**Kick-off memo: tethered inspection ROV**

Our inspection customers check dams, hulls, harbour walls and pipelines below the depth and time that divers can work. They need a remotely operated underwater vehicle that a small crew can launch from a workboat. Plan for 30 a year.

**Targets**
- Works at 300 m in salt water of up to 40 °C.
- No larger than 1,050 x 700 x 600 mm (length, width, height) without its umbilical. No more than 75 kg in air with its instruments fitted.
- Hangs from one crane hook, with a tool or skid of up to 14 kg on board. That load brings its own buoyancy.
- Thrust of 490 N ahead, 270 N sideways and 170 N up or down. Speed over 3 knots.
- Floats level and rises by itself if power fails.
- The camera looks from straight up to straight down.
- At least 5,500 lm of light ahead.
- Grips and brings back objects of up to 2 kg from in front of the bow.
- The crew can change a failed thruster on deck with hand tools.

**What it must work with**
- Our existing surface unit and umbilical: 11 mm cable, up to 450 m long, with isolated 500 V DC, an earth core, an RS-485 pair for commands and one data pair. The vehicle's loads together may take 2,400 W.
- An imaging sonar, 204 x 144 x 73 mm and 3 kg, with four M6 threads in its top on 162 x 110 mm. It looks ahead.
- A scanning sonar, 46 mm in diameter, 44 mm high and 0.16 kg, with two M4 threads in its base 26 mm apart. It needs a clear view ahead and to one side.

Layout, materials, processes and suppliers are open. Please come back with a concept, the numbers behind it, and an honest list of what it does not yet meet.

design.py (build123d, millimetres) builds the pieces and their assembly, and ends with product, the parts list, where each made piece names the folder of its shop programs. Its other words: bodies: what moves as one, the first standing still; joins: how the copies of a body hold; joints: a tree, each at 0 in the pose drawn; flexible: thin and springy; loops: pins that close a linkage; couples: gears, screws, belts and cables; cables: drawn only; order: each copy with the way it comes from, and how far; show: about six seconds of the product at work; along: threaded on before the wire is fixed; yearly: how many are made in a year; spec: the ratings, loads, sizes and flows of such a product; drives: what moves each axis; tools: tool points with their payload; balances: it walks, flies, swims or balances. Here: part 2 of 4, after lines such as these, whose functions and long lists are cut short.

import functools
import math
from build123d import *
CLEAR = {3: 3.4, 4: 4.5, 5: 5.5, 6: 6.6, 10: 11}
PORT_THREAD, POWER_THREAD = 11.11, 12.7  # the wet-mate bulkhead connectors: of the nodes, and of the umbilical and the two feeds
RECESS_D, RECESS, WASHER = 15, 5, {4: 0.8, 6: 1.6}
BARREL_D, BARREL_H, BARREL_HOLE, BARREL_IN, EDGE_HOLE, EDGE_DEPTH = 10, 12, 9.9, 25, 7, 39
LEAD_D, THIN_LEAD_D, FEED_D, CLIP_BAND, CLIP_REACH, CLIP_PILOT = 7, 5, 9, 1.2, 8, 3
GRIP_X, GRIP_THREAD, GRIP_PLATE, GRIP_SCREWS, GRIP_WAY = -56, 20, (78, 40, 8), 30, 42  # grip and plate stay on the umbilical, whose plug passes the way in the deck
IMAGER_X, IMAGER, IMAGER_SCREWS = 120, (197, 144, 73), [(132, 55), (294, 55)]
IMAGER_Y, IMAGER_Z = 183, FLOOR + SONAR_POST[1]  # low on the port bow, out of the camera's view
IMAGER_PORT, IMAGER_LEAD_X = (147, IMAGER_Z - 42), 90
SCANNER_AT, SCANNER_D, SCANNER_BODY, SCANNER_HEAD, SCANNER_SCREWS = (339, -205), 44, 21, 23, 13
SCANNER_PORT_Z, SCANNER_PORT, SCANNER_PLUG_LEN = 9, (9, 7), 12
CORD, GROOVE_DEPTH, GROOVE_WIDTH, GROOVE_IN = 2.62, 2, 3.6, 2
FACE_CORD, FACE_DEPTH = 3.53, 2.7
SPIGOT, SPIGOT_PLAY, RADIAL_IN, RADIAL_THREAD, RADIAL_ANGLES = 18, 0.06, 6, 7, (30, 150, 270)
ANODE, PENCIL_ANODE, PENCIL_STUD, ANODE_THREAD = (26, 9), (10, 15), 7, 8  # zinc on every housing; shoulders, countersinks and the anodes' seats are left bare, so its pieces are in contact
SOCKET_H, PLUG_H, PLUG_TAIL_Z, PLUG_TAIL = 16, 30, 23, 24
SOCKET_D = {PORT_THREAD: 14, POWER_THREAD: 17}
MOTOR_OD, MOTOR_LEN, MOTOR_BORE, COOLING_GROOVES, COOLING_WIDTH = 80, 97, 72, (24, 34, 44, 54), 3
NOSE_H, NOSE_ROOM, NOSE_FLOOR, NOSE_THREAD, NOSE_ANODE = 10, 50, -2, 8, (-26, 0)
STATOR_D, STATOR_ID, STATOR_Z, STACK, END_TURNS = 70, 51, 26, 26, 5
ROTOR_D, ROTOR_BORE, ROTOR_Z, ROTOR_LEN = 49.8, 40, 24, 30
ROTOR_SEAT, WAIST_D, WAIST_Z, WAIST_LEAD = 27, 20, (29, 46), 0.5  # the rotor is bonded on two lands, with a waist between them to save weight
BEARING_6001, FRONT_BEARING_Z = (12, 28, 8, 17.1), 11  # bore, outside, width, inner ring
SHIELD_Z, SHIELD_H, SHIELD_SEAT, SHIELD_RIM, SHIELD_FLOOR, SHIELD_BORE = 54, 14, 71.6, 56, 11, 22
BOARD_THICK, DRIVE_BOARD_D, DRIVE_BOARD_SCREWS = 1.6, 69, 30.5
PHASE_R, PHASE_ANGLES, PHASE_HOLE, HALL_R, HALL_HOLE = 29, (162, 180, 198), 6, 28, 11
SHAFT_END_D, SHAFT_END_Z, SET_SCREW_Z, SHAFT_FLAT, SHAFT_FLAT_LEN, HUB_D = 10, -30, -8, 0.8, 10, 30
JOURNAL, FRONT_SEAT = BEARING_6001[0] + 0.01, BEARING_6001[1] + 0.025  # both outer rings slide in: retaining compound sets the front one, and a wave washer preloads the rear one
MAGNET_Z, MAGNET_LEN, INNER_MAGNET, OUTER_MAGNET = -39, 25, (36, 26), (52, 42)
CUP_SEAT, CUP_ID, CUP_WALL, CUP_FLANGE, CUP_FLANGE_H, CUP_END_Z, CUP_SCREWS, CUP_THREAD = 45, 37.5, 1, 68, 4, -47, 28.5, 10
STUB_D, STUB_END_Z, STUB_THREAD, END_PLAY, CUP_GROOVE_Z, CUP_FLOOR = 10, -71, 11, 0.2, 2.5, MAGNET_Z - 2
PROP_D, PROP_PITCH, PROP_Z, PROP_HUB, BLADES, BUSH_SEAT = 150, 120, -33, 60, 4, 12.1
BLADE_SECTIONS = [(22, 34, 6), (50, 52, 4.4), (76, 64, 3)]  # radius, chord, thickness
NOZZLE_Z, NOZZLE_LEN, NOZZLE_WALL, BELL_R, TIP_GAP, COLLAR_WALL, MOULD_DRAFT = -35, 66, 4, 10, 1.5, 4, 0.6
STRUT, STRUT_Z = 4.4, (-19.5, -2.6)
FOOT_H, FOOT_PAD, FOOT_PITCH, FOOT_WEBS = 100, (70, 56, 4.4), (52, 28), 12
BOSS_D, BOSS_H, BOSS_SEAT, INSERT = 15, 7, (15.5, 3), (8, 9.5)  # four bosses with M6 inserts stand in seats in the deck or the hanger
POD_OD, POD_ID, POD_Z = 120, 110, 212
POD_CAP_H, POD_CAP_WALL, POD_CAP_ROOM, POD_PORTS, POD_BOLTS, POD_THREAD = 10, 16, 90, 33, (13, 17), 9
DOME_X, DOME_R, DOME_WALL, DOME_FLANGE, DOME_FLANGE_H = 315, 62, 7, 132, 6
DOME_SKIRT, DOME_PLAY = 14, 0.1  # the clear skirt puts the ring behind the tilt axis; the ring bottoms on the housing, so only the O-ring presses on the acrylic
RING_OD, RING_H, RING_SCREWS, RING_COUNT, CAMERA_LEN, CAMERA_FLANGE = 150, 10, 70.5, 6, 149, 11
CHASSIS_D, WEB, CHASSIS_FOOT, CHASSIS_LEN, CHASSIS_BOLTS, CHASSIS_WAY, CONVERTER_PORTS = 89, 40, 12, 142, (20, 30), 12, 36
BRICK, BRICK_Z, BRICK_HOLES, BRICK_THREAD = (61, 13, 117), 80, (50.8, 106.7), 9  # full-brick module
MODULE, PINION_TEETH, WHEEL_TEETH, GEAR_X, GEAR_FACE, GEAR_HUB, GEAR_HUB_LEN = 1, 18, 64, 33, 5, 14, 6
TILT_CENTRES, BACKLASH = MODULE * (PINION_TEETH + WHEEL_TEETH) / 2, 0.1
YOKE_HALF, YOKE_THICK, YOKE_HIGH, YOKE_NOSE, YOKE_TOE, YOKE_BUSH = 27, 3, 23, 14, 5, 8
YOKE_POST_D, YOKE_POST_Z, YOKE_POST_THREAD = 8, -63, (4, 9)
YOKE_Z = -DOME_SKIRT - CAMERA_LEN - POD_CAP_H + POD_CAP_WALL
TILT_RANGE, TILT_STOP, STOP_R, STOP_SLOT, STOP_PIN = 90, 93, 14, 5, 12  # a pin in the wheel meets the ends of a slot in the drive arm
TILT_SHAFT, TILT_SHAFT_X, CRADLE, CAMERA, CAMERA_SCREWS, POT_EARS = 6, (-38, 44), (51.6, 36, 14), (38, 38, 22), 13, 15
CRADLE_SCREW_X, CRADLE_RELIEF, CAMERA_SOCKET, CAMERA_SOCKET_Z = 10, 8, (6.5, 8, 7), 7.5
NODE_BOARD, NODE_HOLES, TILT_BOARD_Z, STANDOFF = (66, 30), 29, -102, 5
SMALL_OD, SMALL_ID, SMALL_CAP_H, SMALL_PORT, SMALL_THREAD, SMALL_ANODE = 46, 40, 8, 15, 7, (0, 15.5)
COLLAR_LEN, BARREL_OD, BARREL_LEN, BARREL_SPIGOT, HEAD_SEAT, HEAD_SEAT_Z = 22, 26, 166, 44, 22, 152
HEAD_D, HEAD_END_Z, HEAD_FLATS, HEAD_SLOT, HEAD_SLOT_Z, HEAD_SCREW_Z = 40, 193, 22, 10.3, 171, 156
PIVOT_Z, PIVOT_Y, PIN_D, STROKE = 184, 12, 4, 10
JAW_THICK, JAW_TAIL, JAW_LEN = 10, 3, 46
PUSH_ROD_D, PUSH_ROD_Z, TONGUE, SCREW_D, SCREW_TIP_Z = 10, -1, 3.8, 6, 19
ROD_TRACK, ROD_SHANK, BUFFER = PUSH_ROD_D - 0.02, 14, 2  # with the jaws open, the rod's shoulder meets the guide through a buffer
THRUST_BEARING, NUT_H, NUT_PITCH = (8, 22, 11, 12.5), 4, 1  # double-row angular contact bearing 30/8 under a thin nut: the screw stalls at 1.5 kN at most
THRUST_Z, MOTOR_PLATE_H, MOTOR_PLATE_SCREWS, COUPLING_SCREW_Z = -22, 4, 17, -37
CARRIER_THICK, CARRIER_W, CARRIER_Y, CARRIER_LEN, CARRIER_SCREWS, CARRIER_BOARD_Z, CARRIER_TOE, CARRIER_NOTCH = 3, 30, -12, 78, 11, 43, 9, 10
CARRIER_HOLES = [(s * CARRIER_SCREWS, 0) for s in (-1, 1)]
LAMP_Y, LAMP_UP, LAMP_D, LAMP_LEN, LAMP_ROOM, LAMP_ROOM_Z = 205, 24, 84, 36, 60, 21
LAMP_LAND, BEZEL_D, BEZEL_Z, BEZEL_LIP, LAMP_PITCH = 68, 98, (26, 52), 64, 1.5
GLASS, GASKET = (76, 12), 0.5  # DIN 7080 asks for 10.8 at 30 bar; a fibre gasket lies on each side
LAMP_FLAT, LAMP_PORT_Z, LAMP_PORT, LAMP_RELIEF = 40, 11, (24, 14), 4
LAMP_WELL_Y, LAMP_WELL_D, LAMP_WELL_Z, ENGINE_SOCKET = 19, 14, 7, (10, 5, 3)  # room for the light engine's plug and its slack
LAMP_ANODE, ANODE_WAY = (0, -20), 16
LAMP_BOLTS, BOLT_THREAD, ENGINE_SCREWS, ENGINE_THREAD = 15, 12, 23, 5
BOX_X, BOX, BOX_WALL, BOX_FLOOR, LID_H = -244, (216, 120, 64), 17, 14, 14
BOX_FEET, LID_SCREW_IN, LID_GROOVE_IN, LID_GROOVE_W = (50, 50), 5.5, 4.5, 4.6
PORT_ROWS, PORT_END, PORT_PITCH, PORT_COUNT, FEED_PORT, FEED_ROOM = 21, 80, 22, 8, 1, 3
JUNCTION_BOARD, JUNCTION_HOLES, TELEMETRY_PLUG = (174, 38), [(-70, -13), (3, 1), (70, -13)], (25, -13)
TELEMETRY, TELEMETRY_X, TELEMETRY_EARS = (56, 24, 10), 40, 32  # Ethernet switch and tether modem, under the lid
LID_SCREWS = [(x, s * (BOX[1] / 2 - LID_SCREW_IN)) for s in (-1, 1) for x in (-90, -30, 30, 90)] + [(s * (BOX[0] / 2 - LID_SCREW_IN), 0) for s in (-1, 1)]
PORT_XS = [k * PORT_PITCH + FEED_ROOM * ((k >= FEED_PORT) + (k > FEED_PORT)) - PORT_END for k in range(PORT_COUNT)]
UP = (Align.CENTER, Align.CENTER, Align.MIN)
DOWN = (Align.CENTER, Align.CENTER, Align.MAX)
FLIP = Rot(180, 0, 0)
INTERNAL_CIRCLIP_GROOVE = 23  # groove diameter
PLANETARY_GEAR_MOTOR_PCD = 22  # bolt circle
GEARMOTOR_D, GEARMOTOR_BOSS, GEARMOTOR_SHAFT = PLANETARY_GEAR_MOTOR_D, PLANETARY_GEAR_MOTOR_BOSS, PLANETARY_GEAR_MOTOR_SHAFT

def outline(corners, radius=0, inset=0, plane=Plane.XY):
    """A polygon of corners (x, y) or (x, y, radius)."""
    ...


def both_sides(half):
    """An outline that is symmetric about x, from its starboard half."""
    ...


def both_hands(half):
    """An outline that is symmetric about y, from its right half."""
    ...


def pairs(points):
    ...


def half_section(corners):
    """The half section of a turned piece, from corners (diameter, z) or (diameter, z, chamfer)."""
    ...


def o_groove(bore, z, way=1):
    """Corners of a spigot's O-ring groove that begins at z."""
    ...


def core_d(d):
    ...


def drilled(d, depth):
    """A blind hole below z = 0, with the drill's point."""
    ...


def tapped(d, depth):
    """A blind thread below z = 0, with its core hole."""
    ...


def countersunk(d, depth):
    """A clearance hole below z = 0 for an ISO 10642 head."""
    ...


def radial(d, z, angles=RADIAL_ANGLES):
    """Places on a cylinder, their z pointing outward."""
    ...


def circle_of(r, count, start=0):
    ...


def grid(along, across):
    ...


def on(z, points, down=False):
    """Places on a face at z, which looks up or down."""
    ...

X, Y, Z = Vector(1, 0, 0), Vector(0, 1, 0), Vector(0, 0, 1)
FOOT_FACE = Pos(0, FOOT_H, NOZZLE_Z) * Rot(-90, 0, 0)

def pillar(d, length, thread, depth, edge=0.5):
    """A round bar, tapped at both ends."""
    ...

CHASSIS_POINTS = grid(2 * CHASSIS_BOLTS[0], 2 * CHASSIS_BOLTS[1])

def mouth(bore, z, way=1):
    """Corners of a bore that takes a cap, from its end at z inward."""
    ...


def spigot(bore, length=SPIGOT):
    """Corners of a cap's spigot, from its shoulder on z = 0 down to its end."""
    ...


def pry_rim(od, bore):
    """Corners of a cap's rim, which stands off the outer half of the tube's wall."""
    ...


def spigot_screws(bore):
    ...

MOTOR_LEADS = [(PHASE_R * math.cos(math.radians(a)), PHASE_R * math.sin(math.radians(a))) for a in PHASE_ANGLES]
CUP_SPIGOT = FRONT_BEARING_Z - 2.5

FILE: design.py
def make_nose_cap():
    with BuildPart() as cap:
        revolve(half_section([(0, NOSE_H), (MOTOR_OD, NOSE_H), *pry_rim(MOTOR_OD, MOTOR_BORE), *spigot(MOTOR_BORE), (NOSE_ROOM, -SPIGOT, 0.5), (NOSE_ROOM, NOSE_FLOOR), (0, NOSE_FLOOR)]), Axis.Z)
        fillet(cap.edges().group_by(Axis.Z)[-1], 6)
        with Locations((0, 0, NOSE_H)):
            Hole(PORT_THREAD / 2)
        with Locations(spigot_screws(MOTOR_BORE)):
            add(tapped(4, NOSE_THREAD), mode=Mode.SUBTRACT)
        with Locations((*NOSE_ANODE, NOSE_H)):
            add(tapped(4, ANODE_THREAD), mode=Mode.SUBTRACT)
    return cap.part


def make_rotor_shaft():
    journal, end, seat = JOURNAL, SHAFT_END_D - 0.02, ROTOR_BORE - 0.03
    front, top = FRONT_BEARING_Z + BEARING_6001[2], ROTOR_Z + ROTOR_SEAT
    with BuildPart() as shaft:
        revolve(half_section([(0, SHAFT_END_Z), (end, SHAFT_END_Z, 0.5), (end, FRONT_BEARING_Z + 0.3), (journal, FRONT_BEARING_Z + 0.3, 0.4), (journal, front), (16, front), (16, ROTOR_Z - 3), (44, ROTOR_Z - 3, 0.5), (44, ROTOR_Z),
                              (seat, ROTOR_Z), (seat, WAIST_Z[0], WAIST_LEAD), *[(WAIST_D, z) for z in WAIST_Z], (seat, WAIST_Z[1]), (seat, top, 0.5),
                              (16, top), (16, SHIELD_Z), (journal, SHIELD_Z), (journal, SHIELD_Z + BEARING_6001[2], 0.5), (0, SHIELD_Z + BEARING_6001[2])]), Axis.Z)
        with Locations((SHAFT_END_D - SHAFT_FLAT, 0, SET_SCREW_Z)):
            Box(SHAFT_END_D, 2 * SHAFT_END_D, SHAFT_FLAT_LEN, mode=Mode.SUBTRACT)
    return shaft.part


def make_coupling_hub():
    seat, top = INNER_MAGNET[1] - 0.06, MAGNET_Z + MAGNET_LEN
    with BuildPart() as hub:
        revolve(half_section([(SHAFT_END_D, MAGNET_Z, 0.3), (seat, MAGNET_Z, 0.5), (seat, top), (HUB_D, top, 0.3), (HUB_D, -2, 0.5), (16, -2), (16, FRONT_BEARING_Z, 0.3), (SHAFT_END_D, FRONT_BEARING_Z, 0.5)]), Axis.Z)
        with Locations(radial(HUB_D, SET_SCREW_Z, [0])):
            Hole(5 / 2, HUB_D / 2 - 1)  # M5
    return hub.part


def make_barrier_cup():
    od, fit, stub = CUP_ID + 2 * CUP_WALL, CUP_SEAT - SPIGOT_PLAY, STUB_D - 0.05
    with BuildPart() as cup:
        revolve(half_section([(0, STUB_END_Z), (stub, STUB_END_Z, 0.5), (stub, CUP_END_Z), (od, CUP_END_Z, 1.5), (od, -CUP_FLANGE_H), (CUP_FLANGE, -CUP_FLANGE_H, 0.5), (CUP_FLANGE, 0, 0.3), (fit, 0),
                              *o_groove(CUP_SEAT, CUP_GROOVE_Z), (fit, CUP_SPIGOT, 0.8), (CUP_ID, CUP_SPIGOT, 0.5), (CUP_ID, CUP_FLOOR), (0, CUP_FLOOR)]), Axis.Z)
        with Locations(on(0, circle_of(CUP_SCREWS, 4))):
            Hole(CLEAR[4] / 2)
        with Locations(Pos(0, 0, STUB_END_Z) * FLIP):
            add(tapped(5, STUB_THREAD), mode=Mode.SUBTRACT)
    return cup.part


THROAT_R, INLET_Z, OUTLET_Z = PROP_D / 2 + TIP_GAP, NOZZLE_Z + NOZZLE_LEN / 2, NOZZLE_Z - NOZZLE_LEN / 2
THROAT_Z, LIP_Z, LIP_R = INLET_Z - BELL_R, INLET_Z - NOZZLE_WALL / 2, THROAT_R + BELL_R  # the mould parts at the throat inside and at the lip outside
MID_WALL = [(2 * (LIP_R - (BELL_R - NOZZLE_WALL / 2) * math.cos(a)), THROAT_Z + (BELL_R - NOZZLE_WALL / 2) * math.sin(a)) for a in (0, math.pi / 4, math.pi / 2)]
COLLAR_Z, SKIRT_D = -CUP_FLANGE_H - NOZZLE_WALL, MOTOR_OD - 2 * COLLAR_WALL
PAD_Y = FOOT_H + BOSS_SEAT[1] - BOSS_H
PAD_FACE, INSERT_HOLE = Pos(0, PAD_Y - FOOT_H) * FOOT_FACE, INSERT[0] - 0.1


def make_nozzle():
    with BuildPart() as duct:
        revolve(half_section([(SKIRT_D + 2, OUTLET_Z), (MID_WALL[0][0], OUTLET_Z), *MID_WALL, (2 * LIP_R, INLET_Z), (SKIRT_D + 2, INLET_Z)]), Axis.Z)
    with BuildPart() as strut:
        with BuildSketch(Plane.YZ):
            add(outline(both_hands([(STRUT / 2 - 0.2, STRUT_Z[0], 1.5), (STRUT / 2, THROAT_Z), (STRUT / 2 - 0.2, STRUT_Z[1], 1.5)])))
        extrude(amount=LIP_R + 1)
    with BuildPart() as struts:
        with PolarLocations(0, 4, 45):
            add(strut.part)
        with Locations([Pos(s * FOOT_WEBS, 0) * Rot(0, 0, 90) for s in (-1, 1)]):  # these two carry the motor straight into the foot's webs
            add(strut.part)
        add(duct.part, mode=Mode.INTERSECT)
    with BuildPart() as foot:
        under, web = PAD_Y - FOOT_PAD[2], (FOOT_WEBS - NOZZLE_WALL / 2, FOOT_WEBS + NOZZLE_WALL / 2)
        section = both_hands([(web[0], under), (web[0], THROAT_R - 2), (web[1], THROAT_R - 2), (web[1], under), (FOOT_PAD[0] / 2, under), (FOOT_PAD[0] / 2, PAD_Y + 2)])
        extrude(-outline(section, plane=Plane.XY.offset(LIP_Z)), FOOT_PAD[1], taper=MOULD_DRAFT)
        split(bisect_by=Plane(PAD_FACE), keep=Keep.BOTTOM)
        add(duct.part, mode=Mode.SUBTRACT)
        with Locations(PAD_FACE):
            with Locations(grid(*FOOT_PITCH)):
                Cone(BOSS_D / 2, BOSS_D / 2 - 0.1, BOSS_H, align=UP)
                Cylinder(INSERT_HOLE / 2, 2 * BOSS_H, mode=Mode.SUBTRACT)
    with BuildPart() as nozzle:
        with BuildSketch(Plane.XZ):  # bell mouth, throat and a slightly flared outlet
            with BuildLine():
                throat = Line((THROAT_R + 0.5, OUTLET_Z + 18), (THROAT_R, THROAT_Z))
                bell = RadiusArc(throat @ 1, (LIP_R, INLET_Z), BELL_R)
                nose = RadiusArc(bell @ 1, (LIP_R + NOZZLE_WALL / 2, LIP_Z), NOZZLE_WALL / 2)
                lip = RadiusArc(nose @ 1, (LIP_R, INLET_Z - NOZZLE_WALL), NOZZLE_WALL / 2)
                neck = RadiusArc(lip @ 1, (THROAT_R + NOZZLE_WALL, THROAT_Z), NOZZLE_WALL - BELL_R)
                Polyline(neck @ 1, (THROAT_R + NOZZLE_WALL - 0.7, OUTLET_Z), (THROAT_R + 1.4, OUTLET_Z), throat @ 0)
            make_face()
        revolve(axis=Axis.Z)
        revolve(half_section([(CUP_FLANGE + 0.5, -1), (MOTOR_OD - 4, -1), (MOTOR_OD, THROAT_Z), (MOTOR_OD - 0.4, STRUT_Z[0] - 0.5), (SKIRT_D, STRUT_Z[0] - 0.5), (SKIRT_D - 1.4, COLLAR_Z),
                              (44.2, COLLAR_Z), (44, -CUP_FLANGE_H), (CUP_FLANGE + 0.4, -CUP_FLANGE_H)]), Axis.Z)
        add(struts.part)
        add(foot.part)
        with Locations(on(COLLAR_Z, circle_of(CUP_SCREWS, 4), down=True)):
            Hole(CLEAR[4] / 2, NOZZLE_WALL + 1)
    return nozzle.part


@functools.cache
def make_left_propeller():
    front, web = MAGNET_Z + MAGNET_LEN, CUP_END_Z - END_PLAY - 1
    tail = STUB_END_Z + END_PLAY + 1
    with BuildPart() as blade:
        for r, chord, thick in BLADE_SECTIONS:
            slope = PROP_PITCH / (2 * math.pi * r)
            with BuildSketch(Plane((r, 0, PROP_Z), x_dir=(0, 1, -slope), z_dir=(1, 0, 0))):
                Ellipse(chord / 2, thick / 2)
        loft()
        Cylinder(PROP_D / 2, PROP_D, rotation=(0, 0, 180), mode=Mode.INTERSECT)
    with BuildPart() as prop:
        revolve(half_section([(0, front), (PROP_HUB, front, 1), (PROP_HUB, web - 2), (PROP_HUB - 8, web - 11), (30, STUB_END_Z - 1), (0, STUB_END_Z - 1)]), Axis.Z)
        with PolarLocations(0, BLADES, 45):
            add(blade.part)
        revolve(half_section([(0, front), (OUTER_MAGNET[0] + 0.3, front), (OUTER_MAGNET[0] + 0.3, MAGNET_Z), (43, MAGNET_Z), (43, web), (BUSH_SEAT, web), (BUSH_SEAT, tail), (20, tail), (20, STUB_END_Z - 1), (0, STUB_END_Z - 1)]), Axis.Z, mode=Mode.SUBTRACT)
    return prop.part


def make_right_propeller():
    with BuildPart() as prop:
        add(make_left_propeller())
        mirror(about=Plane.XZ, mode=Mode.REPLACE)
    return prop.part


def make_drive_board():
    with BuildPart() as board:
        with BuildSketch():
            Circle(DRIVE_BOARD_D / 2)
            with Locations(pairs([(0, DRIVE_BOARD_SCREWS)])):
                Circle(1.6, mode=Mode.SUBTRACT)
            with Locations(MOTOR_LEADS):
                Circle(1.1, mode=Mode.SUBTRACT)
        extrude(amount=BOARD_THICK)
    return board.part


def flat_board(size, holes):
    with BuildPart() as board:
        with BuildSketch():
            RectangleRounded(*size, 2)
            with Locations(holes):
                Circle(1.6, mode=Mode.SUBTRACT)
        extrude(amount=BOARD_THICK)
    return board.part


NODE_HOLE_POINTS = [(s * NODE_HOLES, 0) for s in (-1, 1)]


def make_node_board():
    return flat_board(NODE_BOARD, NODE_HOLE_POINTS)


def make_navigation_board():
    return flat_board(NODE_BOARD, NODE_HOLE_POINTS)


def make_junction_board():
    return flat_board(JUNCTION_BOARD, JUNCTION_HOLES)


# ---- Camera pod and tilt unit ----
GEARMOTOR_HOLES = circle_of(PLANETARY_GEAR_MOTOR_PCD / 2, 4, 45)
RING_POINTS = circle_of(RING_SCREWS, RING_COUNT)
GEAR_BORE = GEARMOTOR_SHAFT + 0.02
POT_HOLES = [(s * POT_EARS, 0) for s in (-1, 1)]
WHEEL_SCREW_X = GEAR_X + GEAR_FACE + GEAR_HUB_LEN / 2


def make_camera_housing():
    flange = -FACE_DEPTH - CAMERA_FLANGE
    with BuildPart() as housing:
        revolve(half_section([*mouth(POD_ID, -CAMERA_LEN)[::-1], (POD_OD, -CAMERA_LEN, 0.4), (POD_OD, flange - 4), (POD_OD + 8, flange), (RING_OD, flange, 1), (RING_OD, -FACE_DEPTH, 0.5), (POD_OD, -FACE_DEPTH), (POD_OD, 0, 0.3), (POD_ID, 0, 0.3)]), Axis.Z)
        with Locations(radial(POD_OD, RADIAL_IN - CAMERA_LEN)):
            add(countersunk(4, 6), mode=Mode.SUBTRACT)
        with Locations(on(-FACE_DEPTH, RING_POINTS)):
            Hole(4 / 2)  # M4
    return housing.part


def make_dome_ring():
    low, bore, lip = -FACE_DEPTH, DOME_FLANGE + 0.4, DOME_FLANGE_H + DOME_PLAY
    with BuildPart() as ring:
        revolve(half_section([(bore, low, 0.5), (RING_OD, low, 0.5), (RING_OD, RING_H, 0.8), (2 * DOME_R + 1, RING_H, 1), (2 * DOME_R + 1, lip), (bore, lip)]), Axis.Z)
        with Locations(on(RING_H, RING_POINTS)):
            Hole(CLEAR[4] / 2)
    return ring.part


# Holes in the yoke's two arms as (y, z, diameter); those of 3 are tapped M3
DRIVE_ARM_HOLES = [(0, 0, YOKE_BUSH), (0, YOKE_POST_Z, CLEAR[4]), (0, -TILT_CENTRES, GEARMOTOR_BOSS + 0.2), *[(y, z - TILT_CENTRES, CLEAR[3]) for y, z in GEARMOTOR_HOLES]]
SENSOR_ARM_HOLES = [(0, 0, YOKE_BUSH), (0, YOKE_POST_Z, CLEAR[4]), (0, -TILT_CENTRES, GEARMOTOR_D + 2), *[(y, z, 3) for y, z in POT_HOLES], *[(0, TILT_BOARD_Z + z, 3) for z, _ in NODE_HOLE_POINTS]]


def yoke_arm(holes):
    out, sole = YOKE_HALF + YOKE_THICK, YOKE_Z + YOKE_THICK
    with BuildPart() as arm:
        section = [(YOKE_TOE, YOKE_Z), (out, YOKE_Z, 2 * YOKE_THICK), (out, YOKE_NOSE), (YOKE_HALF, YOKE_NOSE), (YOKE_HALF, sole, YOKE_THICK), (YOKE_TOE, sole)]
        extrude(outline(section, plane=Plane.XZ), YOKE_HIGH, both=True)
        fillet(arm.edges().filter_by(Axis.X).group_by(Axis.Z)[-1], YOKE_NOSE)
        with Locations(on(YOKE_Z, pairs([POD_BOLTS]))):
            Hole(CLEAR[4] / 2, 2 * YOKE_THICK)
        with Locations(Plane.YZ.offset(out)):
            for y, z, d in holes:
                with Locations((y, z)):
                    Hole(d / 2, YOKE_THICK + 1)
    return arm.part


def stop_slot():
    """The stop pin's way round the tilt axis; x looks ahead."""
    end = math.radians(180 - TILT_STOP) - math.asin(PIN_D / 2 / STOP_R)
    far = 2 * STOP_R
    with BuildSketch() as slot:
        Circle(STOP_R + STOP_SLOT / 2)
        Circle(STOP_R - STOP_SLOT / 2, mode=Mode.SUBTRACT)
        add(outline([(0, 0), *both_sides([(far / math.tan(end), -far), (far, -far)])]), mode=Mode.SUBTRACT)
        fillet(slot.vertices(), 1)
    return slot.face()


def make_drive_arm():
    with BuildPart() as arm:
        add(yoke_arm(DRIVE_ARM_HOLES))
        with BuildSketch(Plane((YOKE_HALF, 0, 0), x_dir=Z, z_dir=X)):
            add(stop_slot())
        extrude(amount=YOKE_THICK, mode=Mode.SUBTRACT)
    return arm.part


def make_sensor_arm():
    return yoke_arm(SENSOR_ARM_HOLES)


def make_yoke_post():
    return pillar(YOKE_POST_D, 2 * YOKE_HALF, *YOKE_POST_THREAD, 0.3)


TILT_FLAT = 0.5
TILT_FLATS = [(TILT_SHAFT_X[0] + 2, 11), (CRADLE_SCREW_X, 8), (WHEEL_SCREW_X + 1, 9)]  # middle and length: potentiometer, cradle, wheel


def make_tilt_shaft():
    d = TILT_SHAFT - 0.04
    with BuildPart() as shaft:
        revolve(half_section([(0, TILT_SHAFT_X[0]), (d, TILT_SHAFT_X[0], 0.4), (d, TILT_SHAFT_X[1], 0.4), (0, TILT_SHAFT_X[1])]), Axis.Z)
        for middle, length in TILT_FLATS:
            with Locations((TILT_SHAFT - TILT_FLAT, 0, middle)):
                Box(TILT_SHAFT, 2 * TILT_SHAFT, length, mode=Mode.SUBTRACT)
    return shaft.part


def make_camera_cradle():
    with BuildPart() as cradle:
        with BuildSketch():
            add(outline(both_hands([(CAMERA[0] / 2, -CRADLE[1] / 2, 2), (CAMERA[0] / 2, -6, 3.5), (CRADLE[0] / 2, -6, 1), (CRADLE[0] / 2, 6, 1), (CAMERA[0] / 2, 6, 3.5), (CAMERA[0] / 2, CRADLE[1] / 2, 2)])))
            with Locations(pairs([(0, CAMERA_SCREWS)])):
                Circle(CLEAR[3] / 2, mode=Mode.SUBTRACT)
        extrude(amount=CRADLE[2] / 2, both=True)
        with Locations(Rot(0, 90, 0)):
            Hole(TILT_SHAFT / 2)
        with Locations(Pos(CRADLE_SCREW_X, CRADLE[1] / 2, 0) * Rot(-90, 0, 0)):
            Hole(3 / 2, CRADLE[1] / 2)  # M3
            add(drilled(CLEAR[3], CRADLE_RELIEF), mode=Mode.SUBTRACT)
    return cradle.part


def spur_gear(teeth, bore):
    """Involute teeth of 20 degrees, a hub, and an M3 set screw."""
    pitch, pressure = MODULE * teeth / 2, math.radians(20)
    base, tip, root = pitch * math.cos(pressure), pitch + MODULE, pitch - 1.25 * MODULE
    involute = lambda r: math.sqrt(max(r * r / base / base - 1, 0)) - math.acos(min(base / r, 1))
    half = lambda r: (math.pi * MODULE / 2 - BACKLASH) / (2 * pitch) + involute(pitch) - involute(r)
    polar = lambda r, a: (r * math.cos(a), r * math.sin(a))
    step = 2 * math.pi / teeth
    with BuildPart() as gear:
        with BuildSketch():
            with BuildLine():
                for a in (k * step for k in range(teeth)):
                    rising, falling = ([polar(r, a + s * half(r)) for r in (root, pitch, tip)] for s in (-1, 1))
                    ThreePointArc(*rising)
                    Line(rising[2], falling[2])
                    ThreePointArc(*falling)
                    Line(falling[0], polar(root, a + step - half(root)))
            make_face()
        extrude(amount=GEAR_FACE)
        Cylinder(GEAR_HUB / 2, GEAR_FACE + GEAR_HUB_LEN, align=UP)
        Hole(bore / 2)
        with Locations(radial(GEAR_HUB, GEAR_FACE + GEAR_HUB_LEN / 2, [0])):
            Hole(3 / 2, GEAR_HUB / 2)
    return gear.part


def make_tilt_wheel():
    with BuildPart() as wheel:
        add(spur_gear(WHEEL_TEETH, GEAR_BORE))
        with Locations((0, -STOP_R)):
            Hole((PIN_D - 0.02) / 2)
    return wheel.part


def make_tilt_pinion():
    return spur_gear(PINION_TEETH, GEAR_BORE)


# ---- Converter pod and junction box ----
def brick_screws(side):
    return [Pos(x, side * WEB / 2, BRICK_Z + z) * Rot(-90 * side, 0, 0) for x, z in grid(*BRICK_HOLES)]


def make_converter_chassis():
    with BuildPart() as chassis:
        revolve(half_section([(0, 0), (CHASSIS_D, 0, 1), (CHASSIS_D, CHASSIS_LEN, 1), (0, CHASSIS_LEN)]), Axis.Z)
        with Locations(on(CHASSIS_FOOT, pairs([(0, WEB)]))):
            Box(CHASSIS_D, WEB, CHASSIS_LEN, align=UP, mode=Mode.SUBTRACT)
        with Locations(CHASSIS_POINTS):
            Hole(CLEAR[4] / 2)
        with Locations(pairs([(0, CONVERTER_PORTS)])):
            Hole(CHASSIS_WAY / 2)
        with Locations(brick_screws(-1) + brick_screws(1)):
            add(tapped(3, BRICK_THREAD), mode=Mode.SUBTRACT)
        with Locations((0, 0, CHASSIS_LEN)):  # for the earth terminal
            add(tapped(4, POD_THREAD), mode=Mode.SUBTRACT)
    return chassis.part


def seal_path(grow):
    """The junction box's pocket, grown outward."""
    x, y = (size / 2 - BOX_WALL + grow for size in BOX[:2])
    return outline(both_sides([(-x, -y), (x, -y)]), 11 + grow)


JUNCTION_POSTS = [(x, s * PORT_ROWS + y) for s in (-1, 1) for x, y in JUNCTION_HOLES]
LID_PORTS = [(x, s * PORT_ROWS) for s in (-1, 1) for x in PORT_XS]
FEED_PORTS = pairs([(PORT_XS[FEED_PORT], PORT_ROWS)])
TELEMETRY_HOLES = [(s * TELEMETRY_EARS, 0) for s in (-1, 1)]
TELEMETRY_SCREWS = [(s * TELEMETRY_X + x, y) for s in (-1, 1) for x, y in TELEMETRY_HOLES]


def make_junction_box():
    with BuildPart() as box:
        with BuildSketch():
            RectangleRounded(*BOX[:2], 12)
        extrude(amount=BOX[2])
        extrude(Pos(0, 0, BOX[2]) * seal_path(0), BOX_FLOOR - BOX[2], mode=Mode.SUBTRACT)
        with BuildSketch(Plane.XY.offset(BOX[2])):
            add(seal_path(LID_GROOVE_IN + LID_GROOVE_W / 2))
            add(seal_path(LID_GROOVE_IN - LID_GROOVE_W / 2), mode=Mode.SUBTRACT)
        extrude(amount=-FACE_DEPTH, mode=Mode.SUBTRACT)
        with Locations(on(BOX[2], LID_SCREWS)):
            add(tapped(4, BOLT_THREAD), mode=Mode.SUBTRACT)
        with Locations(on(BOX_FLOOR, JUNCTION_POSTS)):
            add(tapped(3, SMALL_THREAD), mode=Mode.SUBTRACT)
        with Locations(on(0, grid(2 * BOX_FEET[0], 2 * BOX_FEET[1]), down=True)):
            add(tapped(6, BOLT_THREAD), mode=Mode.SUBTRACT)
        with Locations(FLIP):  # for the anode, which is changed through the deck
            add(tapped(4, ANODE_THREAD), mode=Mode.SUBTRACT)
    return box.part


def make_junction_lid():
    with BuildPart() as lid:
        with BuildSketch():
            RectangleRounded(*BOX[:2], 12)
            with Locations(LID_SCREWS):
                Circle(CLEAR[4] / 2, mode=Mode.SUBTRACT)
            with Locations(LID_PORTS):
                Circle(PORT_THREAD / 2, mode=Mode.SUBTRACT)
            with Locations(FEED_PORTS):
                Circle(POWER_THREAD / 2, mode=Mode.SUBTRACT)
        extrude(amount=LID_H)
        with Locations(on(0, TELEMETRY_SCREWS, down=True)):
            add(tapped(3, SMALL_THREAD), mode=Mode.SUBTRACT)
    return lid.part


# ---- Lamp ----
LAMP_THREAD = (BEZEL_Z[0], LAMP_LEN + GASKET - GROOVE_DEPTH)


def make_lamp_body():
    step, relief = LAMP_THREAD[1], LAMP_D - 2.4
    with BuildPart() as body:
        revolve(half_section([(0, 0), (LAMP_D, 0, 1.5), (LAMP_D, BEZEL_Z[0] - LAMP_RELIEF), (relief, BEZEL_Z[0] - LAMP_RELIEF), (relief, BEZEL_Z[0]), (LAMP_D, BEZEL_Z[0]), (LAMP_D, step, 1), (LAMP_LAND, step), (LAMP_LAND, LAMP_LEN, 0.3),
                              (LAMP_ROOM, LAMP_LEN, 0.3), (LAMP_ROOM, LAMP_ROOM_Z), (0, LAMP_ROOM_Z)]), Axis.Z)
        with Locations((0, LAMP_FLAT + 5, 0)):
            Box(LAMP_D, 10, 2 * (BEZEL_Z[0] - LAMP_RELIEF), mode=Mode.SUBTRACT)
        with Locations(radial(2 * LAMP_FLAT, LAMP_PORT_Z, [90])):
            add(drilled(core_d(PORT_THREAD), LAMP_PORT[0]), mode=Mode.SUBTRACT)
            Hole(PORT_THREAD / 2, LAMP_PORT[1])
        with Locations((0, LAMP_WELL_Y, LAMP_ROOM_Z)):
            Hole(LAMP_WELL_D / 2, LAMP_ROOM_Z - LAMP_WELL_Z)
        with Locations(Pos(*LAMP_ANODE) * FLIP):
            add(tapped(4, ANODE_THREAD), mode=Mode.SUBTRACT)
        with Locations(on(LAMP_ROOM_Z, [(s * ENGINE_SCREWS, 0) for s in (-1, 1)])):
            add(tapped(3, ENGINE_THREAD), mode=Mode.SUBTRACT)
        with Locations(on(0, [(s * LAMP_BOLTS, 0) for s in (-1, 1)], down=True)):
            add(tapped(6, BOLT_THREAD), mode=Mode.SUBTRACT)
    return body.part


def make_lamp_bezel():
    low, top = BEZEL_Z
    seat, relief, end = LAMP_LEN + GLASS[1] + 2 * GASKET, LAMP_D + 0.6, LAMP_THREAD[1]
    with BuildPart() as bezel:
        revolve(half_section([(LAMP_D, low), (BEZEL_D, low, 1), (BEZEL_D, top, 3), (BEZEL_LIP, top, 2), (BEZEL_LIP, seat), (GLASS[0] + 0.4, seat), (GLASS[0] + 0.4, end + LAMP_RELIEF), (relief, end + LAMP_RELIEF), (relief, end), (LAMP_D, end)]), Axis.Z)
    return bezel.part


# ---- Grabber ----
DRIVE_PIN_Z = PIVOT_Z - STROKE / 2  # with the jaws shut
PLATE_POINTS = pairs([(0, MOTOR_PLATE_SCREWS)])
BARREL_BORE, GUIDE_D, GUIDE_Z, SEAL_DEPTH, KEY_HOLE, DIMPLE = 18, PUSH_ROD_D + 0.1, 100, 6, 5, (4.2, 2)
BORE_CLIP_Z, NUT_Z = (THRUST_Z - 1.1, THRUST_Z), THRUST_Z + THRUST_BEARING[2]  # DIN 472 groove behind the bearing, nut in front
NUT_RELIEF, SCREW_RELIEF, BUFFER_Z = (NUT_Z - 2, NUT_Z), (NUT_Z + NUT_H + 1, NUT_Z + NUT_H + 4), GUIDE_Z - STROKE - BUFFER
SCREW_HUB, SCREW_SOCKET, TONGUE_LEN, HEAD_NECK = 14, 13, 15, 32


def make_grabber_barrel():
    rear, seat, gland = -BARREL_SPIGOT, THRUST_BEARING[1], BARREL_LEN - SEAL_DEPTH
    outside = [*spigot(SMALL_ID, BARREL_SPIGOT)[::-1], (SMALL_OD, 0, 0.4), (SMALL_OD, COLLAR_LEN, 4), (BARREL_OD, COLLAR_LEN), (BARREL_OD, HEAD_SEAT_Z - 0.3), (HEAD_SEAT - 0.05, HEAD_SEAT_Z - 0.3), (HEAD_SEAT - 0.05, BARREL_LEN, 0.5)]
    inside = [(BARREL_BORE, BARREL_LEN, 0.4), (BARREL_BORE, gland), (GUIDE_D, gland), (GUIDE_D, GUIDE_Z), (BARREL_BORE, GUIDE_Z), (BARREL_BORE, NUT_Z), (seat, NUT_Z), (seat, THRUST_Z),
              (INTERNAL_CIRCLIP_GROOVE, THRUST_Z), (INTERNAL_CIRCLIP_GROOVE, BORE_CLIP_Z[0]), (seat, BORE_CLIP_Z[0]), (seat, THRUST_Z - 4, 0.5), (28, THRUST_Z - 4), (28, rear, 0.3)]
    with BuildPart() as barrel:
        revolve(half_section(outside + inside), Axis.Z)
        with Locations(spigot_screws(SMALL_ID)):
            add(tapped(3, RADIAL_THREAD), mode=Mode.SUBTRACT)
        with Locations(on(rear, PLATE_POINTS, down=True)):
            add(tapped(3, SMALL_THREAD), mode=Mode.SUBTRACT)
        with Locations(radial(SMALL_ID, COUPLING_SCREW_Z, [0])):  # for the coupling's key
            Hole(KEY_HOLE / 2, 8)
        with Locations(radial(HEAD_SEAT, HEAD_SCREW_Z, (90, 270))):
            add(drilled(*DIMPLE), mode=Mode.SUBTRACT)
    return barrel.part


def make_motor_plate():
    with BuildPart() as disc:
        revolve(half_section([(GEARMOTOR_BOSS + 0.1, 0, 0.3), (SMALL_ID - 0.2, 0, 0.3), (SMALL_ID - 0.2, MOTOR_PLATE_H, 0.3), (GEARMOTOR_BOSS + 0.1, MOTOR_PLATE_H)]), Axis.Z)
        with Locations(on(0, PLATE_POINTS + GEARMOTOR_HOLES)):
            Hole(CLEAR[3] / 2)
    return disc.part


def make_lead_screw():
    rear, journal = 1 - BARREL_SPIGOT, THRUST_BEARING[0] + 0.008  # m5
    nut = [(journal, NUT_RELIEF[0]), *[(6.6, z) for z in NUT_RELIEF], (journal, NUT_Z), (journal, SCREW_RELIEF[0], 0.6)]
    with BuildPart() as screw:
        revolve(half_section([(0, rear), (SCREW_HUB, rear, 0.4), (SCREW_HUB, THRUST_Z - 5), (11, THRUST_Z - 3), (11, THRUST_Z), (journal, THRUST_Z), *nut,
                              *[(4.6, z) for z in SCREW_RELIEF], (SCREW_D, SCREW_RELIEF[1]), (SCREW_D, SCREW_TIP_Z, 0.6), (0, SCREW_TIP_Z)]), Axis.Z)
        with Locations(Pos(0, 0, rear) * FLIP):
            add(drilled(GEARMOTOR_SHAFT + 0.02, SCREW_SOCKET), mode=Mode.SUBTRACT)
        with Locations(radial(SCREW_HUB, COUPLING_SCREW_Z, [0])):
            Hole(3 / 2, SCREW_HUB / 2)  # M3
    return screw.part


def make_push_rod():
    d, tip = ROD_TRACK, DRIVE_PIN_Z + 5
    with BuildPart() as rod:
        revolve(half_section([(0, PUSH_ROD_Z), (ROD_SHANK, PUSH_ROD_Z, 1), (ROD_SHANK, BUFFER_Z), (d, BUFFER_Z), (d, tip, 0.5), (0, tip)]), Axis.Z)
        with Locations(Pos(0, 0, PUSH_ROD_Z) * FLIP):
            add(tapped(SCREW_D, SCREW_TIP_Z - PUSH_ROD_Z + 2), mode=Mode.SUBTRACT)
        with Locations([(s * (TONGUE / 2 + 5), 0, tip) for s in (-1, 1)]):
            Box(10, 2 * PUSH_ROD_D, 2 * TONGUE_LEN, mode=Mode.SUBTRACT)
        with Locations(Pos(0, 0, DRIVE_PIN_Z) * Rot(0, 90, 0)):
            Hole((PIN_D - 0.02) / 2)
    return rod.part


def make_grabber_head():
    with BuildPart() as head:
        revolve(half_section([(HEAD_SEAT, HEAD_SEAT_Z, 0.4), (HEAD_NECK, HEAD_SEAT_Z, 1), (HEAD_NECK, HEAD_SEAT_Z + 9), (HEAD_D, HEAD_SEAT_Z + 16), (HEAD_D, HEAD_END_Z, 3), (HEAD_SLOT, HEAD_END_Z), (HEAD_SLOT, BARREL_LEN), (HEAD_SEAT, BARREL_LEN)]), Axis.Z)
        with Locations((0, 0, HEAD_SLOT_Z)):
            Box(HEAD_SLOT + 0.1, 2 * HEAD_D, HEAD_D, align=UP, mode=Mode.SUBTRACT)
        with Locations([(s * (HEAD_FLATS / 2 + 10), 0, HEAD_SLOT_Z) for s in (-1, 1)]):
            Box(20, 2 * HEAD_D, HEAD_D, align=UP, mode=Mode.SUBTRACT)
        with Locations([Pos(0, s * PIVOT_Y, PIVOT_Z) * Rot(0, 90, 0) for s in (-1, 1)]):
            Hole((PIN_D - 0.02) / 2)
        with Locations(Pos(0, 0, DRIVE_PIN_Z) * Rot(0, 90, 0)):  # the drive pin goes in here
            Hole(KEY_HOLE / 2)
        with Locations(radial(HEAD_NECK, HEAD_SCREW_Z, (90, 270))):
            Hole(4 / 2, 7)  # M4
    return head.part


JAW_PIN = (-STROKE / 2, -PIVOT_Y)  # the drive pin, seen from the jaw's pivot
JAW_SLOT = [tuple(Vector(JAW_PIN).normalized() * r)[:2] for r in (PIVOT_Y - 0.2, math.hypot(*JAW_PIN) + 0.5)]

JAW_BOSS, JAW_EYE = 5.5, 4.7  # radii round the pivot and round the slot's end
JAW_BITE, PIVOT_HOLE = 0.2 - PIVOT_Y, PIN_D + 0.03


def jaw_beak():
    """Hollow, with a hooked tip that closes behind a rope or a bar."""
    with BuildSketch() as beak:
        add(outline([(0, JAW_BOSS), (0, -JAW_BOSS), (10, -JAW_BOSS, 6), (22, -1.5, 15), (36, -2.5, 8), (JAW_LEN - 4, JAW_BITE, 0.8), (JAW_LEN, JAW_BITE, 0.8), (JAW_LEN - 2, -2, 12), (32, JAW_BOSS, 20)]))
        Circle(JAW_BOSS)
    return beak.sketch


def jaw_tail():
    with BuildSketch() as tail:
        SlotArc(Edge.make_line((0, 0), JAW_SLOT[1]), 2 * JAW_EYE)
        add(jaw_beak())
        fillet([v for v in tail.vertices() if v.X < 6 and abs(math.hypot(v.X, v.Y) - JAW_BOSS) < 0.3 and v.Y < 0 and abs(v.X) > 0.1], 3)
    return tail.sketch


def make_jaw():  # the tail is thin, to pass the rod's tongue and the other jaw
    with BuildPart() as jaw:
        extrude(Pos(0, 0, -JAW_THICK / 2) * jaw_tail(), JAW_TAIL, dir=(0, 0, 1))
        extrude(jaw_beak(), JAW_THICK / 2, both=True)
        Hole(PIVOT_HOLE / 2)
        with BuildSketch():
            SlotArc(Edge.make_line(*JAW_SLOT), PIN_D + 0.1)
        extrude(amount=-JAW_THICK, mode=Mode.SUBTRACT)
    return jaw.part


def carrier_notch():
    """Open toward the toe, so that the connector's pigtail is laid in and touches no edge."""
    with BuildSketch() as notch:
        with Locations((0, CARRIER_TOE + 1)):
            SlotCenterToCenter(2 * CARRIER_TOE, CARRIER_NOTCH, 90)
    return notch.sketch


def make_board_carrier():
    inner = CARRIER_Y + CARRIER_THICK
    with BuildPart() as carrier:
        with BuildSketch(Plane.YZ):
            add(outline([(CARRIER_TOE, 0), (CARRIER_TOE, CARRIER_THICK), (inner, CARRIER_THICK, CARRIER_THICK), (inner, CARRIER_LEN), (CARRIER_Y, CARRIER_LEN), (CARRIER_Y, 0, 2 * CARRIER_THICK)]))
        extrude(amount=CARRIER_W / 2, both=True)
        extrude(carrier_notch(), CARRIER_THICK, mode=Mode.SUBTRACT)
        with Locations(CARRIER_HOLES):
            Hole(CLEAR[3] / 2)
        with Locations([Pos(0, CARRIER_Y, CARRIER_BOARD_Z + z) * Rot(90, 0, 0) for z, _ in NODE_HOLE_POINTS]):
            Hole(3 / 2, 2 * CARRIER_THICK)  # M3
    return carrier.part


# ---- Bought parts ----
def ring(od, bore, high, edge=0):
    with BuildPart() as part:
        Cylinder(od / 2, high, align=UP)
        if bore:
            Hole(bore / 2)
        if edge:
            chamfer(part.edges().filter_by(GeomType.CIRCLE), edge)
    return part.part


def inner_ring(size):
    bore, _, width, shoulder = size
    return ring(shoulder, bore, width)


def outer_ring(size):
    _, outside, width, shoulder = size
    with BuildPart() as part:
        revolve(half_section([(shoulder + 0.6, 0), (outside, 0, 0.3), (outside, width, 0.3), (shoulder + 0.6, width)]), Axis.Z)
    return part.part


def screw(kind, d, length):
    """Cap, button, flanged button, countersunk or set screw with its hexagon socket."""
    tip = [(d, -length, 0.1 * d), (0, -length)]
    cap = {3: 5.5, 4: 7, 5: 8.5, 6: 10, 10: 16}.get(d)
    top, key, head = {"cap": lambda: (d, {3: 2.5, 4: 3, 5: 4, 6: 5, 10: 8}[d], [(cap, d, 0.1 * d), (cap, 0), (d, 0)]),
                      "button": lambda: (0.55 * d, {3: 2, 4: 2.5}[d], [(0.9 * d, 0.55 * d), (1.55 * d, 0.35 * d), (1.9 * d, 0.1 * d), (1.9 * d, 0), (d, 0)]),
                      "flanged": lambda: (3.3, 4, [(5.4, 3.3), (8.6, 2.4), (10, 1.2), (13.6, 1), (13.6, 0), (d, 0)]),
                      "sunk": lambda: (0, {3: 2, 4: 2.5}[d], [(2.24 * d, 0), (d, -0.62 * d)]),
                      "set": lambda: (0, d / 2, [(d, 0)])}[kind]()
    with BuildPart() as part:
        revolve(half_section([(0, top), *head, *tip]), Axis.Z)
        with BuildSketch(Plane.XY.offset(top)):
            RegularPolygon(key / 2, 6, major_radius=False)
        extrude(amount=-0.45 * d, mode=Mode.SUBTRACT)
    return part.part


def make_tapping_screw():
    with BuildPart() as part:
        revolve(half_section([(0, 3.2), (4.9, 3.2), (7.4, 1.9), (7.4, 0), (3.9, 0), (3.9, -9.9), (0.8, -13), (0, -13)]), Axis.Z)
        with Locations((0, 0, 3.2)):
            with PolarLocations(0, 2, 0, 180):
                Box(4, 0.9, 4, mode=Mode.SUBTRACT)
    return part.part


def hexagon(flats, high):
    with BuildPart() as part:
        with BuildSketch():
            RegularPolygon(flats / 2, 6, major_radius=False)
        extrude(amount=high)
    return part.part


def plain_nut(d, flats, high):
    with BuildPart() as nut:
        add(hexagon(flats, high))
        Hole(d / 2)
    return nut.part


def lock_nut(d, flats, high):
    with BuildPart() as nut:
        add(hexagon(flats, 0.7 * high))
        Cylinder(0.46 * flats, high, align=UP)
        Hole(d / 2)
    return nut.part


def o_ring(bore, cord):
    with BuildPart() as part:
        Torus((bore + cord) / 2, cord / 2)
    return part.part


def pin(length):
    with BuildPart() as part:
        revolve(half_section([(0, 0), (PIN_D, 0, 0.4), (PIN_D, length, 0.4), (0, length)]), Axis.Z)
    return part.part


def flanged_bush(bore, od, length, flange):
    with BuildPart() as bush:
        revolve(half_section([(bore, 1), (flange, 1), (flange, 0), (od, 0), (od, 1 - length, 0.3), (bore, 1 - length)]), Axis.Z)
    return bush.part


def make_cable_tie():
    seat, thick, width = POD_OD / 2, 1.8, 9
    with BuildPart() as tie:
        with BuildSketch():
            Circle(seat + thick)
            with Locations((seat + 5, 0)):
                Rectangle(10, 12)
            with Locations(Pos(seat + 8, 0) * Rot(0, 0, 45)):
                Rectangle(70, 2.4, align=(Align.MIN, Align.CENTER))
            Circle(seat, mode=Mode.SUBTRACT)
        extrude(amount=width)
    return tie.part


def p_clip(d):
    """The lead runs along y, and the two legs lie along x."""
    r, bend, end = (d + CLIP_BAND) / 2, 1 + CLIP_BAND / 2, d / 2 + CLIP_REACH + 5
    lead, upper = d / 2 + CLIP_BAND, 1.5 * CLIP_BAND + 0.2
    fall = math.asin((lead - upper - bend) / (r + bend))
    heel = (r + bend) * math.cos(fall)
    with BuildPart() as clip:
        with BuildLine(Plane.XZ) as path:
            Line((end, CLIP_BAND / 2), (0, CLIP_BAND / 2))
            CenterArc((0, lead), r, -90, -270 - math.degrees(fall))
            CenterArc((heel, upper + bend), bend, 180 - math.degrees(fall), 90 + math.degrees(fall))
            Line((heel, upper), (end, upper))
        with BuildSketch(Plane((end, 0, CLIP_BAND / 2), x_dir=(0, 1, 0), z_dir=(-1, 0, 0))):
            Rectangle(10, CLIP_BAND)
        sweep(path=path.line)
        with Locations((d / 2 + CLIP_REACH, 0)):
            Hole(4.4 / 2)
        fillet(clip.edges().filter_by(Axis.Z).group_by(Axis.X)[-1], 4)
    return clip.part


LUG_PALM, LUG_TUBE, LUG_END, SERRATED = (8, 1.6), 4.2, 14, 0.5


def make_earth_terminal():
    with BuildPart() as lug:
        with BuildSketch():
            Circle(LUG_PALM[0] / 2)
            Rectangle(LUG_END / 2 + 1, 0.7 * LUG_TUBE, align=(Align.MIN, Align.CENTER))
            Circle(4.3 / 2, mode=Mode.SUBTRACT)
        extrude(amount=LUG_PALM[1])
        with BuildSketch(Plane.YZ.offset(LUG_END)):
            with Locations((0, LUG_TUBE / 2)):
                Circle(LUG_TUBE / 2)
        extrude(amount=-LUG_END / 2)
    return lug.part


def make_barrel_nut():
    with BuildPart() as barrel:
        Cylinder(BARREL_D / 2, BARREL_H, align=DOWN)
        chamfer(barrel.edges().group_by(Axis.Z)[0], 0.5)
        with Locations(Pos(0, 0, -BARREL_H / 2) * Rot(0, 90, 0)):
            Hole(6 / 2)
        Box(2 * BARREL_D, 1.5, 3, mode=Mode.SUBTRACT)
    return barrel.part


def make_standoff():
    with BuildPart() as post:
        add(hexagon(5.5, STANDOFF))
        Cylinder(1.5, 3, align=DOWN)
        with Locations((0, 0, STANDOFF)):
            Hole(1.5, STANDOFF - 1)
    return post.part


def make_lid_seal():
    with BuildPart() as seal:
        path = seal_path(LID_GROOVE_IN - (LID_GROOVE_W - FACE_CORD) / 2).outer_wire()
        with BuildSketch(Plane(path @ 0, z_dir=path % 0)):
            Circle(FACE_CORD / 2)
        sweep(path=path)
    return seal.part


def make_stator():
    with BuildPart() as stator:
        coil_out, coil_in, top = STATOR_D - 4.5, STATOR_ID + 2.6, STACK + END_TURNS
        revolve(half_section([(STATOR_ID, 0), (coil_in, 0), (coil_in, -END_TURNS, 1.5), (coil_out, -END_TURNS, 1.5), (coil_out, 0), (STATOR_D, 0, 0.3), (STATOR_D, STACK, 0.3), (coil_out, STACK), (coil_out, top, 1.5),
                              (coil_in, top, 1.5), (coil_in, STACK), (STATOR_ID, STACK)]), Axis.Z)
        with Locations((0, 0, STACK / 2)):
            with PolarLocations(STATOR_ID / 2, 18):
                Box(2.4, 1.2, STACK, mode=Mode.SUBTRACT)
        with Locations((HALL_R + 1, 0, top)):  # Hall sensor board
            Box(6, 16, 1.2, align=UP)
    return stator.part


def bulkhead_connector(port):
    with BuildPart() as socket:
        add(hexagon(SOCKET_D[port] + 2, 6))
        Cylinder(SOCKET_D[port] / 2, SOCKET_H, align=UP)
        Cylinder(port / 2, 12, align=DOWN)
    return socket.part


def angled_plug(port):
    d = SOCKET_D[port]
    with BuildPart() as plug:
        revolve(half_section([(d, 7), (d + 4, 7, 0.5), (d + 4, SOCKET_H + 1), (d + 2, SOCKET_H + 1), (d + 2, PLUG_H, 2.5), (0, PLUG_H), (0, SOCKET_H), (d, SOCKET_H)]), Axis.Z)
        with Locations(Pos(0, 0, PLUG_TAIL_Z) * Rot(0, 90, 0)):
            Cone(port / 2 + 0.3, port / 2 - 0.3, PLUG_TAIL, align=UP)
    return plug.part


def port_fitting(high, port=PORT_THREAD):
    """A vent plug or a sensor for a connector's port."""
    with BuildPart() as plug:
        add(hexagon(SOCKET_D[port] + 2, 6))
        Cylinder(13 / 2, high, align=UP)
        Cylinder(port / 2, 12, align=DOWN)
    return plug.part


def make_pencil_anode():
    d, high = PENCIL_ANODE
    with BuildPart() as anode:
        revolve(half_section([(0, -PENCIL_STUD), (4, -PENCIL_STUD, 0.4), (4, 0), (d, 0), (d, high, 1), (0, high)]), Axis.Z)
        with Locations((0, 0, high)):
            Box(d, 1.2, 4, mode=Mode.SUBTRACT)
    return anode.part


def telemetry_module():
    with BuildPart() as module:
        with BuildSketch():
            SlotOverall(2 * TELEMETRY_EARS + 8, 8)
            with Locations(TELEMETRY_HOLES):
                Circle(CLEAR[3] / 2, mode=Mode.SUBTRACT)
        extrude(amount=2)
        Box(*TELEMETRY, align=UP)
    return module.part


def make_dome():
    with BuildPart() as dome:
        add(ring(DOME_FLANGE, 0, DOME_FLANGE_H, 0.4))
        for r, mode in ((DOME_R, Mode.ADD), (DOME_R - DOME_WALL, Mode.SUBTRACT)):
            Cylinder(r, DOME_SKIRT, align=UP, mode=mode)
            with Locations((0, 0, DOME_SKIRT)):
                Sphere(r, arc_size1=0, align=UP, mode=mode)
    return dome.part


def make_camera():
    with BuildPart() as camera:
        with BuildSketch():
            RectangleRounded(*CAMERA[:2], 4)
        extrude(amount=CAMERA[2])
        revolve(half_section([(0, CAMERA[2]), (18, CAMERA[2]), (18, CAMERA[2] + 7), (24, CAMERA[2] + 8), (24, CAMERA[2] + 15, 1), (16, CAMERA[2] + 15), (14, CAMERA[2] + 13), (0, CAMERA[2] + 14)]), Axis.Z)
        with Locations((-(CAMERA[0] + CAMERA_SOCKET[0]) / 2, 0, CAMERA_SOCKET_Z)):
            Box(*CAMERA_SOCKET)
        with Locations(pairs([(0, CAMERA_SCREWS)])):
            Hole(1.5, 7)
    return camera.part


def make_potentiometer():
    with BuildPart() as case:
        with BuildSketch():
            SlotOverall(2 * POT_EARS + 8, 8)
            with Locations(POT_HOLES):
                Circle(CLEAR[3] / 2, mode=Mode.SUBTRACT)
        extrude(amount=3)
        Cylinder(10, 7, align=UP)
        Hole(5.1)
    return case.part


def make_potentiometer_rotor():
    with BuildPart() as rotor:
        with BuildSketch(Plane.XY.offset(1.5)):
            Circle(5)
            Circle(TILT_SHAFT / 2, mode=Mode.SUBTRACT)
            with Locations((TILT_SHAFT / 2 + 0.02, 0)):
                Rectangle(1, 4)
        extrude(amount=5)
    return rotor.part


def make_converter_brick():
    with BuildPart() as brick:
        Box(BRICK[0], BRICK[2], BRICK[1], align=UP)
        with Locations(on(BRICK[1], grid(*BRICK_HOLES))):
            Hole(CLEAR[3] / 2)
        with Locations([(0, s * (BRICK[2] / 2 - 6), BRICK[1]) for s in (-1, 1)]):
            Box(20, 8, 6, align=UP)  # terminals
    return brick.part


def make_light_engine():
    with BuildPart() as engine:
        Cylinder(27, 2, align=UP)
        with Locations((0, LAMP_WELL_Y)):  # keyed socket on its back
            Box(*ENGINE_SOCKET, align=DOWN)
        revolve(half_section([(0, 2), (22, 2), (58, 14), (56, 14), (19, 3), (17, 3), (17, 4), (0, 4)]), Axis.Z)  # reflector round the LED array
        with Locations(on(2, [(s * ENGINE_SCREWS, 0) for s in (-1, 1)])):
            Hole(CLEAR[3] / 2)
            Cylinder(3.2, 14, align=UP, mode=Mode.SUBTRACT)
    return engine.part


def make_heading_sensor():
    with BuildPart() as module:
        add(ring(34, 7, 2))
        with Locations(on(2, pairs([(0, 10)]))):
            Box(14, 9, 5, align=UP)
        with Locations(CARRIER_HOLES):
            Hole(CLEAR[3] / 2)
    return module.part


def make_rod_seal():
    with BuildPart() as seal:
        revolve(half_section([(14, 2.8), (12.4, 5), (10.9, 5), (PUSH_ROD_D, 4.1), (10.3, 0), (17.7, 0), (18, 4.1), (17.1, 5), (15.6, 5)]), Axis.Z)
    return seal.part


def make_eye_bolt():
    with BuildPart() as bolt:
        revolve(half_section([(0, -17), (10, -17, 0.9), (10, 0), (25, 0), (25, 3.6), (6, 8), (0, 8)]), Axis.Z)
        with Locations(Pos(0, 0, 22.5) * Rot(90, 0, 0)):
            Torus(17.5, 5)
    return bolt.part


def make_umbilical_grip():
    with BuildPart() as grip:
        add(hexagon(28, 8))
        revolve(half_section([(0, -15), (GRIP_THREAD, -15, 1), (GRIP_THREAD, 8), (25, 8), (25, 24, 3), (15, 24), (13.5, 85), (0, 85)]), Axis.Z)
        Hole(5.6)
    return grip.part


def make_imaging_sonar():
    length, width, high = IMAGER
    with BuildPart() as sonar:
        with BuildSketch(Plane.XZ):
            add(outline([(0, 0), (0, 18 - high, 8), (45, -high, 20), (length - 6, -high, 8), (length, 0)]))
        extrude(amount=width / 2, both=True)
        fillet(sonar.faces().filter_by(Plane.XZ).edges().filter_by(lambda e: e.center().Z < -1), 6)
        with BuildSketch(Plane.YZ.offset(length - 10)):  # raised transmitter
            with Locations((0, -17)):
                RectangleRounded(width - 22, 34, 9)
        extrude(amount=17)
        with BuildSketch(Plane.YZ.offset(length + 7)):
            with Locations((0, -17)):
                RectangleRounded(width - 50, 20, 6)
        extrude(amount=-4, mode=Mode.SUBTRACT)
        with BuildSketch(Plane.YZ.offset(length - 12)):  # receiving array
            with Locations((0, -52)):
                RectangleRounded(width - 34, 22, 5)
        extrude(amount=13)
        with Locations([Pos(x, s * width / 2, 18 - high) * Rot(90, 0, 0) for x in (85, 120, 155) for s in (-1, 1)]):
            Hole(4, 1.5)
        with Locations([(x - IMAGER_X, y) for x, y in pairs(IMAGER_SCREWS)]):
            Hole(3, 9)
        with Locations(Pos(IMAGER_PORT[0] - IMAGER_X, -width / 2, IMAGER_PORT[1] - IMAGER_Z) * Rot(90, 0, 0)):
            Hole(PORT_THREAD / 2, 13)
    return sonar.part


SCANNER_SOCKET = Pos(-SCANNER_D / 2, 0, SCANNER_PORT_Z) * Rot(0, -90, 0)


def make_scanner_body():
    with BuildPart() as body:
        revolve(half_section([(0, 0), (SCANNER_D, 0, 1), (SCANNER_D, SCANNER_BODY - 5), (SCANNER_D + 2, SCANNER_BODY - 5), (SCANNER_D + 2, SCANNER_BODY, 1), (10.1, SCANNER_BODY), (10.1, 10), (0, 10)]), Axis.Z)
        with Locations(SCANNER_SOCKET):
            Cylinder(6, 2, align=DOWN)
            Hole(SCANNER_PORT[0] / 2, SCANNER_PORT[1])
        with Locations(pairs([(0, SCANNER_SCREWS)])):
            Hole(2, 8)
    return body.part


def make_scanner_plug():
    with BuildPart() as plug:
        revolve(half_section([(0, 1 - SCANNER_PORT[1]), (SCANNER_PORT[0], 1 - SCANNER_PORT[1], 0.5), (SCANNER_PORT[0], 0), (12, 0), (9, SCANNER_PLUG_LEN), (0, SCANNER_PLUG_LEN)]), Axis.Z)
    return plug.part


def make_scanner_head():
    with BuildPart() as head:
        revolve(half_section([(0, 10), (10, 10), (10, SCANNER_BODY + 0.3), (SCANNER_D - 1, SCANNER_BODY + 0.3), (SCANNER_D - 1, SCANNER_BODY + SCANNER_HEAD), (0, SCANNER_BODY + SCANNER_HEAD)]), Axis.Z)
        fillet(head.edges().group_by(Axis.Z)[-1], 4)
    return head.part


# ---- Where every copy goes, in the order of assembly ----
places, bodies, joins, joints, drives, cables, lead_ends = {}, {"frame": []}, [], [], [], [], {}


def axis_of(place):
    return Plane(place).z_dir


def point(place, *xyz):
    return (place * Pos(*xyz)).position


def facing(origin, x_dir, z_dir):
    return Location(Plane(origin, x_dir=x_dir, z_dir=z_dir))


def numbers(vector):
    return [round(v, 4) + 0 for v in vector]


def copy(piece, place, body="frame"):
    places.setdefault(piece, []).append(place)
    name = f"{piece}-{len(places[piece])}"
    bodies.setdefault(body, []).append(name)
    return name


def put(steps, piece, place, way=None, travel=60, body="frame"):
    """One copy, which comes from its own +z unless a way is given."""
    name = copy(piece, place, body)
    steps.append({"put": [name], "from": numbers(way or axis_of(place)), "travel": travel})
    return name


def put_all(steps, piece, wheres, travel=30, body="frame"):
    """Copies that each come from their own +z; those that come the same way share a step."""
    ways = {}
    for place in wheres:
        ways.setdefault(tuple(numbers(axis_of(place))), []).append(copy(piece, place, body))
    steps.extend({"put": names, "from": list(way), "travel": travel} for way, names in ways.items())
    return [name for names in ways.values() for name in names]


def put_washered(steps, piece, d, wheres, travel):
    """Screws or nuts that bear on plastic, each on a washer."""
    put_all(steps, f"Washer M{d}", wheres, travel)
    put_all(steps, piece, [place * Pos(0, 0, WASHER[d]) for place in wheres], travel)


def put_unit(steps, fixed, moving, place, way, travel, body):
    """The two parts of a bought unit."""
    names = copy(fixed, place), copy(moving, place, body)
    steps.append({"put": list(names), "from": numbers(way), "travel": travel})
    return names


def put_group(steps, name, inner, way=None, travel=100, path=None):
    steps.append({"group": name, "steps": inner})
    steps.append({"put": ["@" + name], **({"path": [numbers(p) for p in path]} if path else {"from": numbers(way), "travel": travel})})


def within(frame, wheres):
    return [frame * place for place in wheres]


def hinge(name, body, at, axis, **more):
    joints.append({"name": name, "type": "hinge", "on": "frame", "moves": body, "at": numbers(at), "axis": numbers(axis), **more})
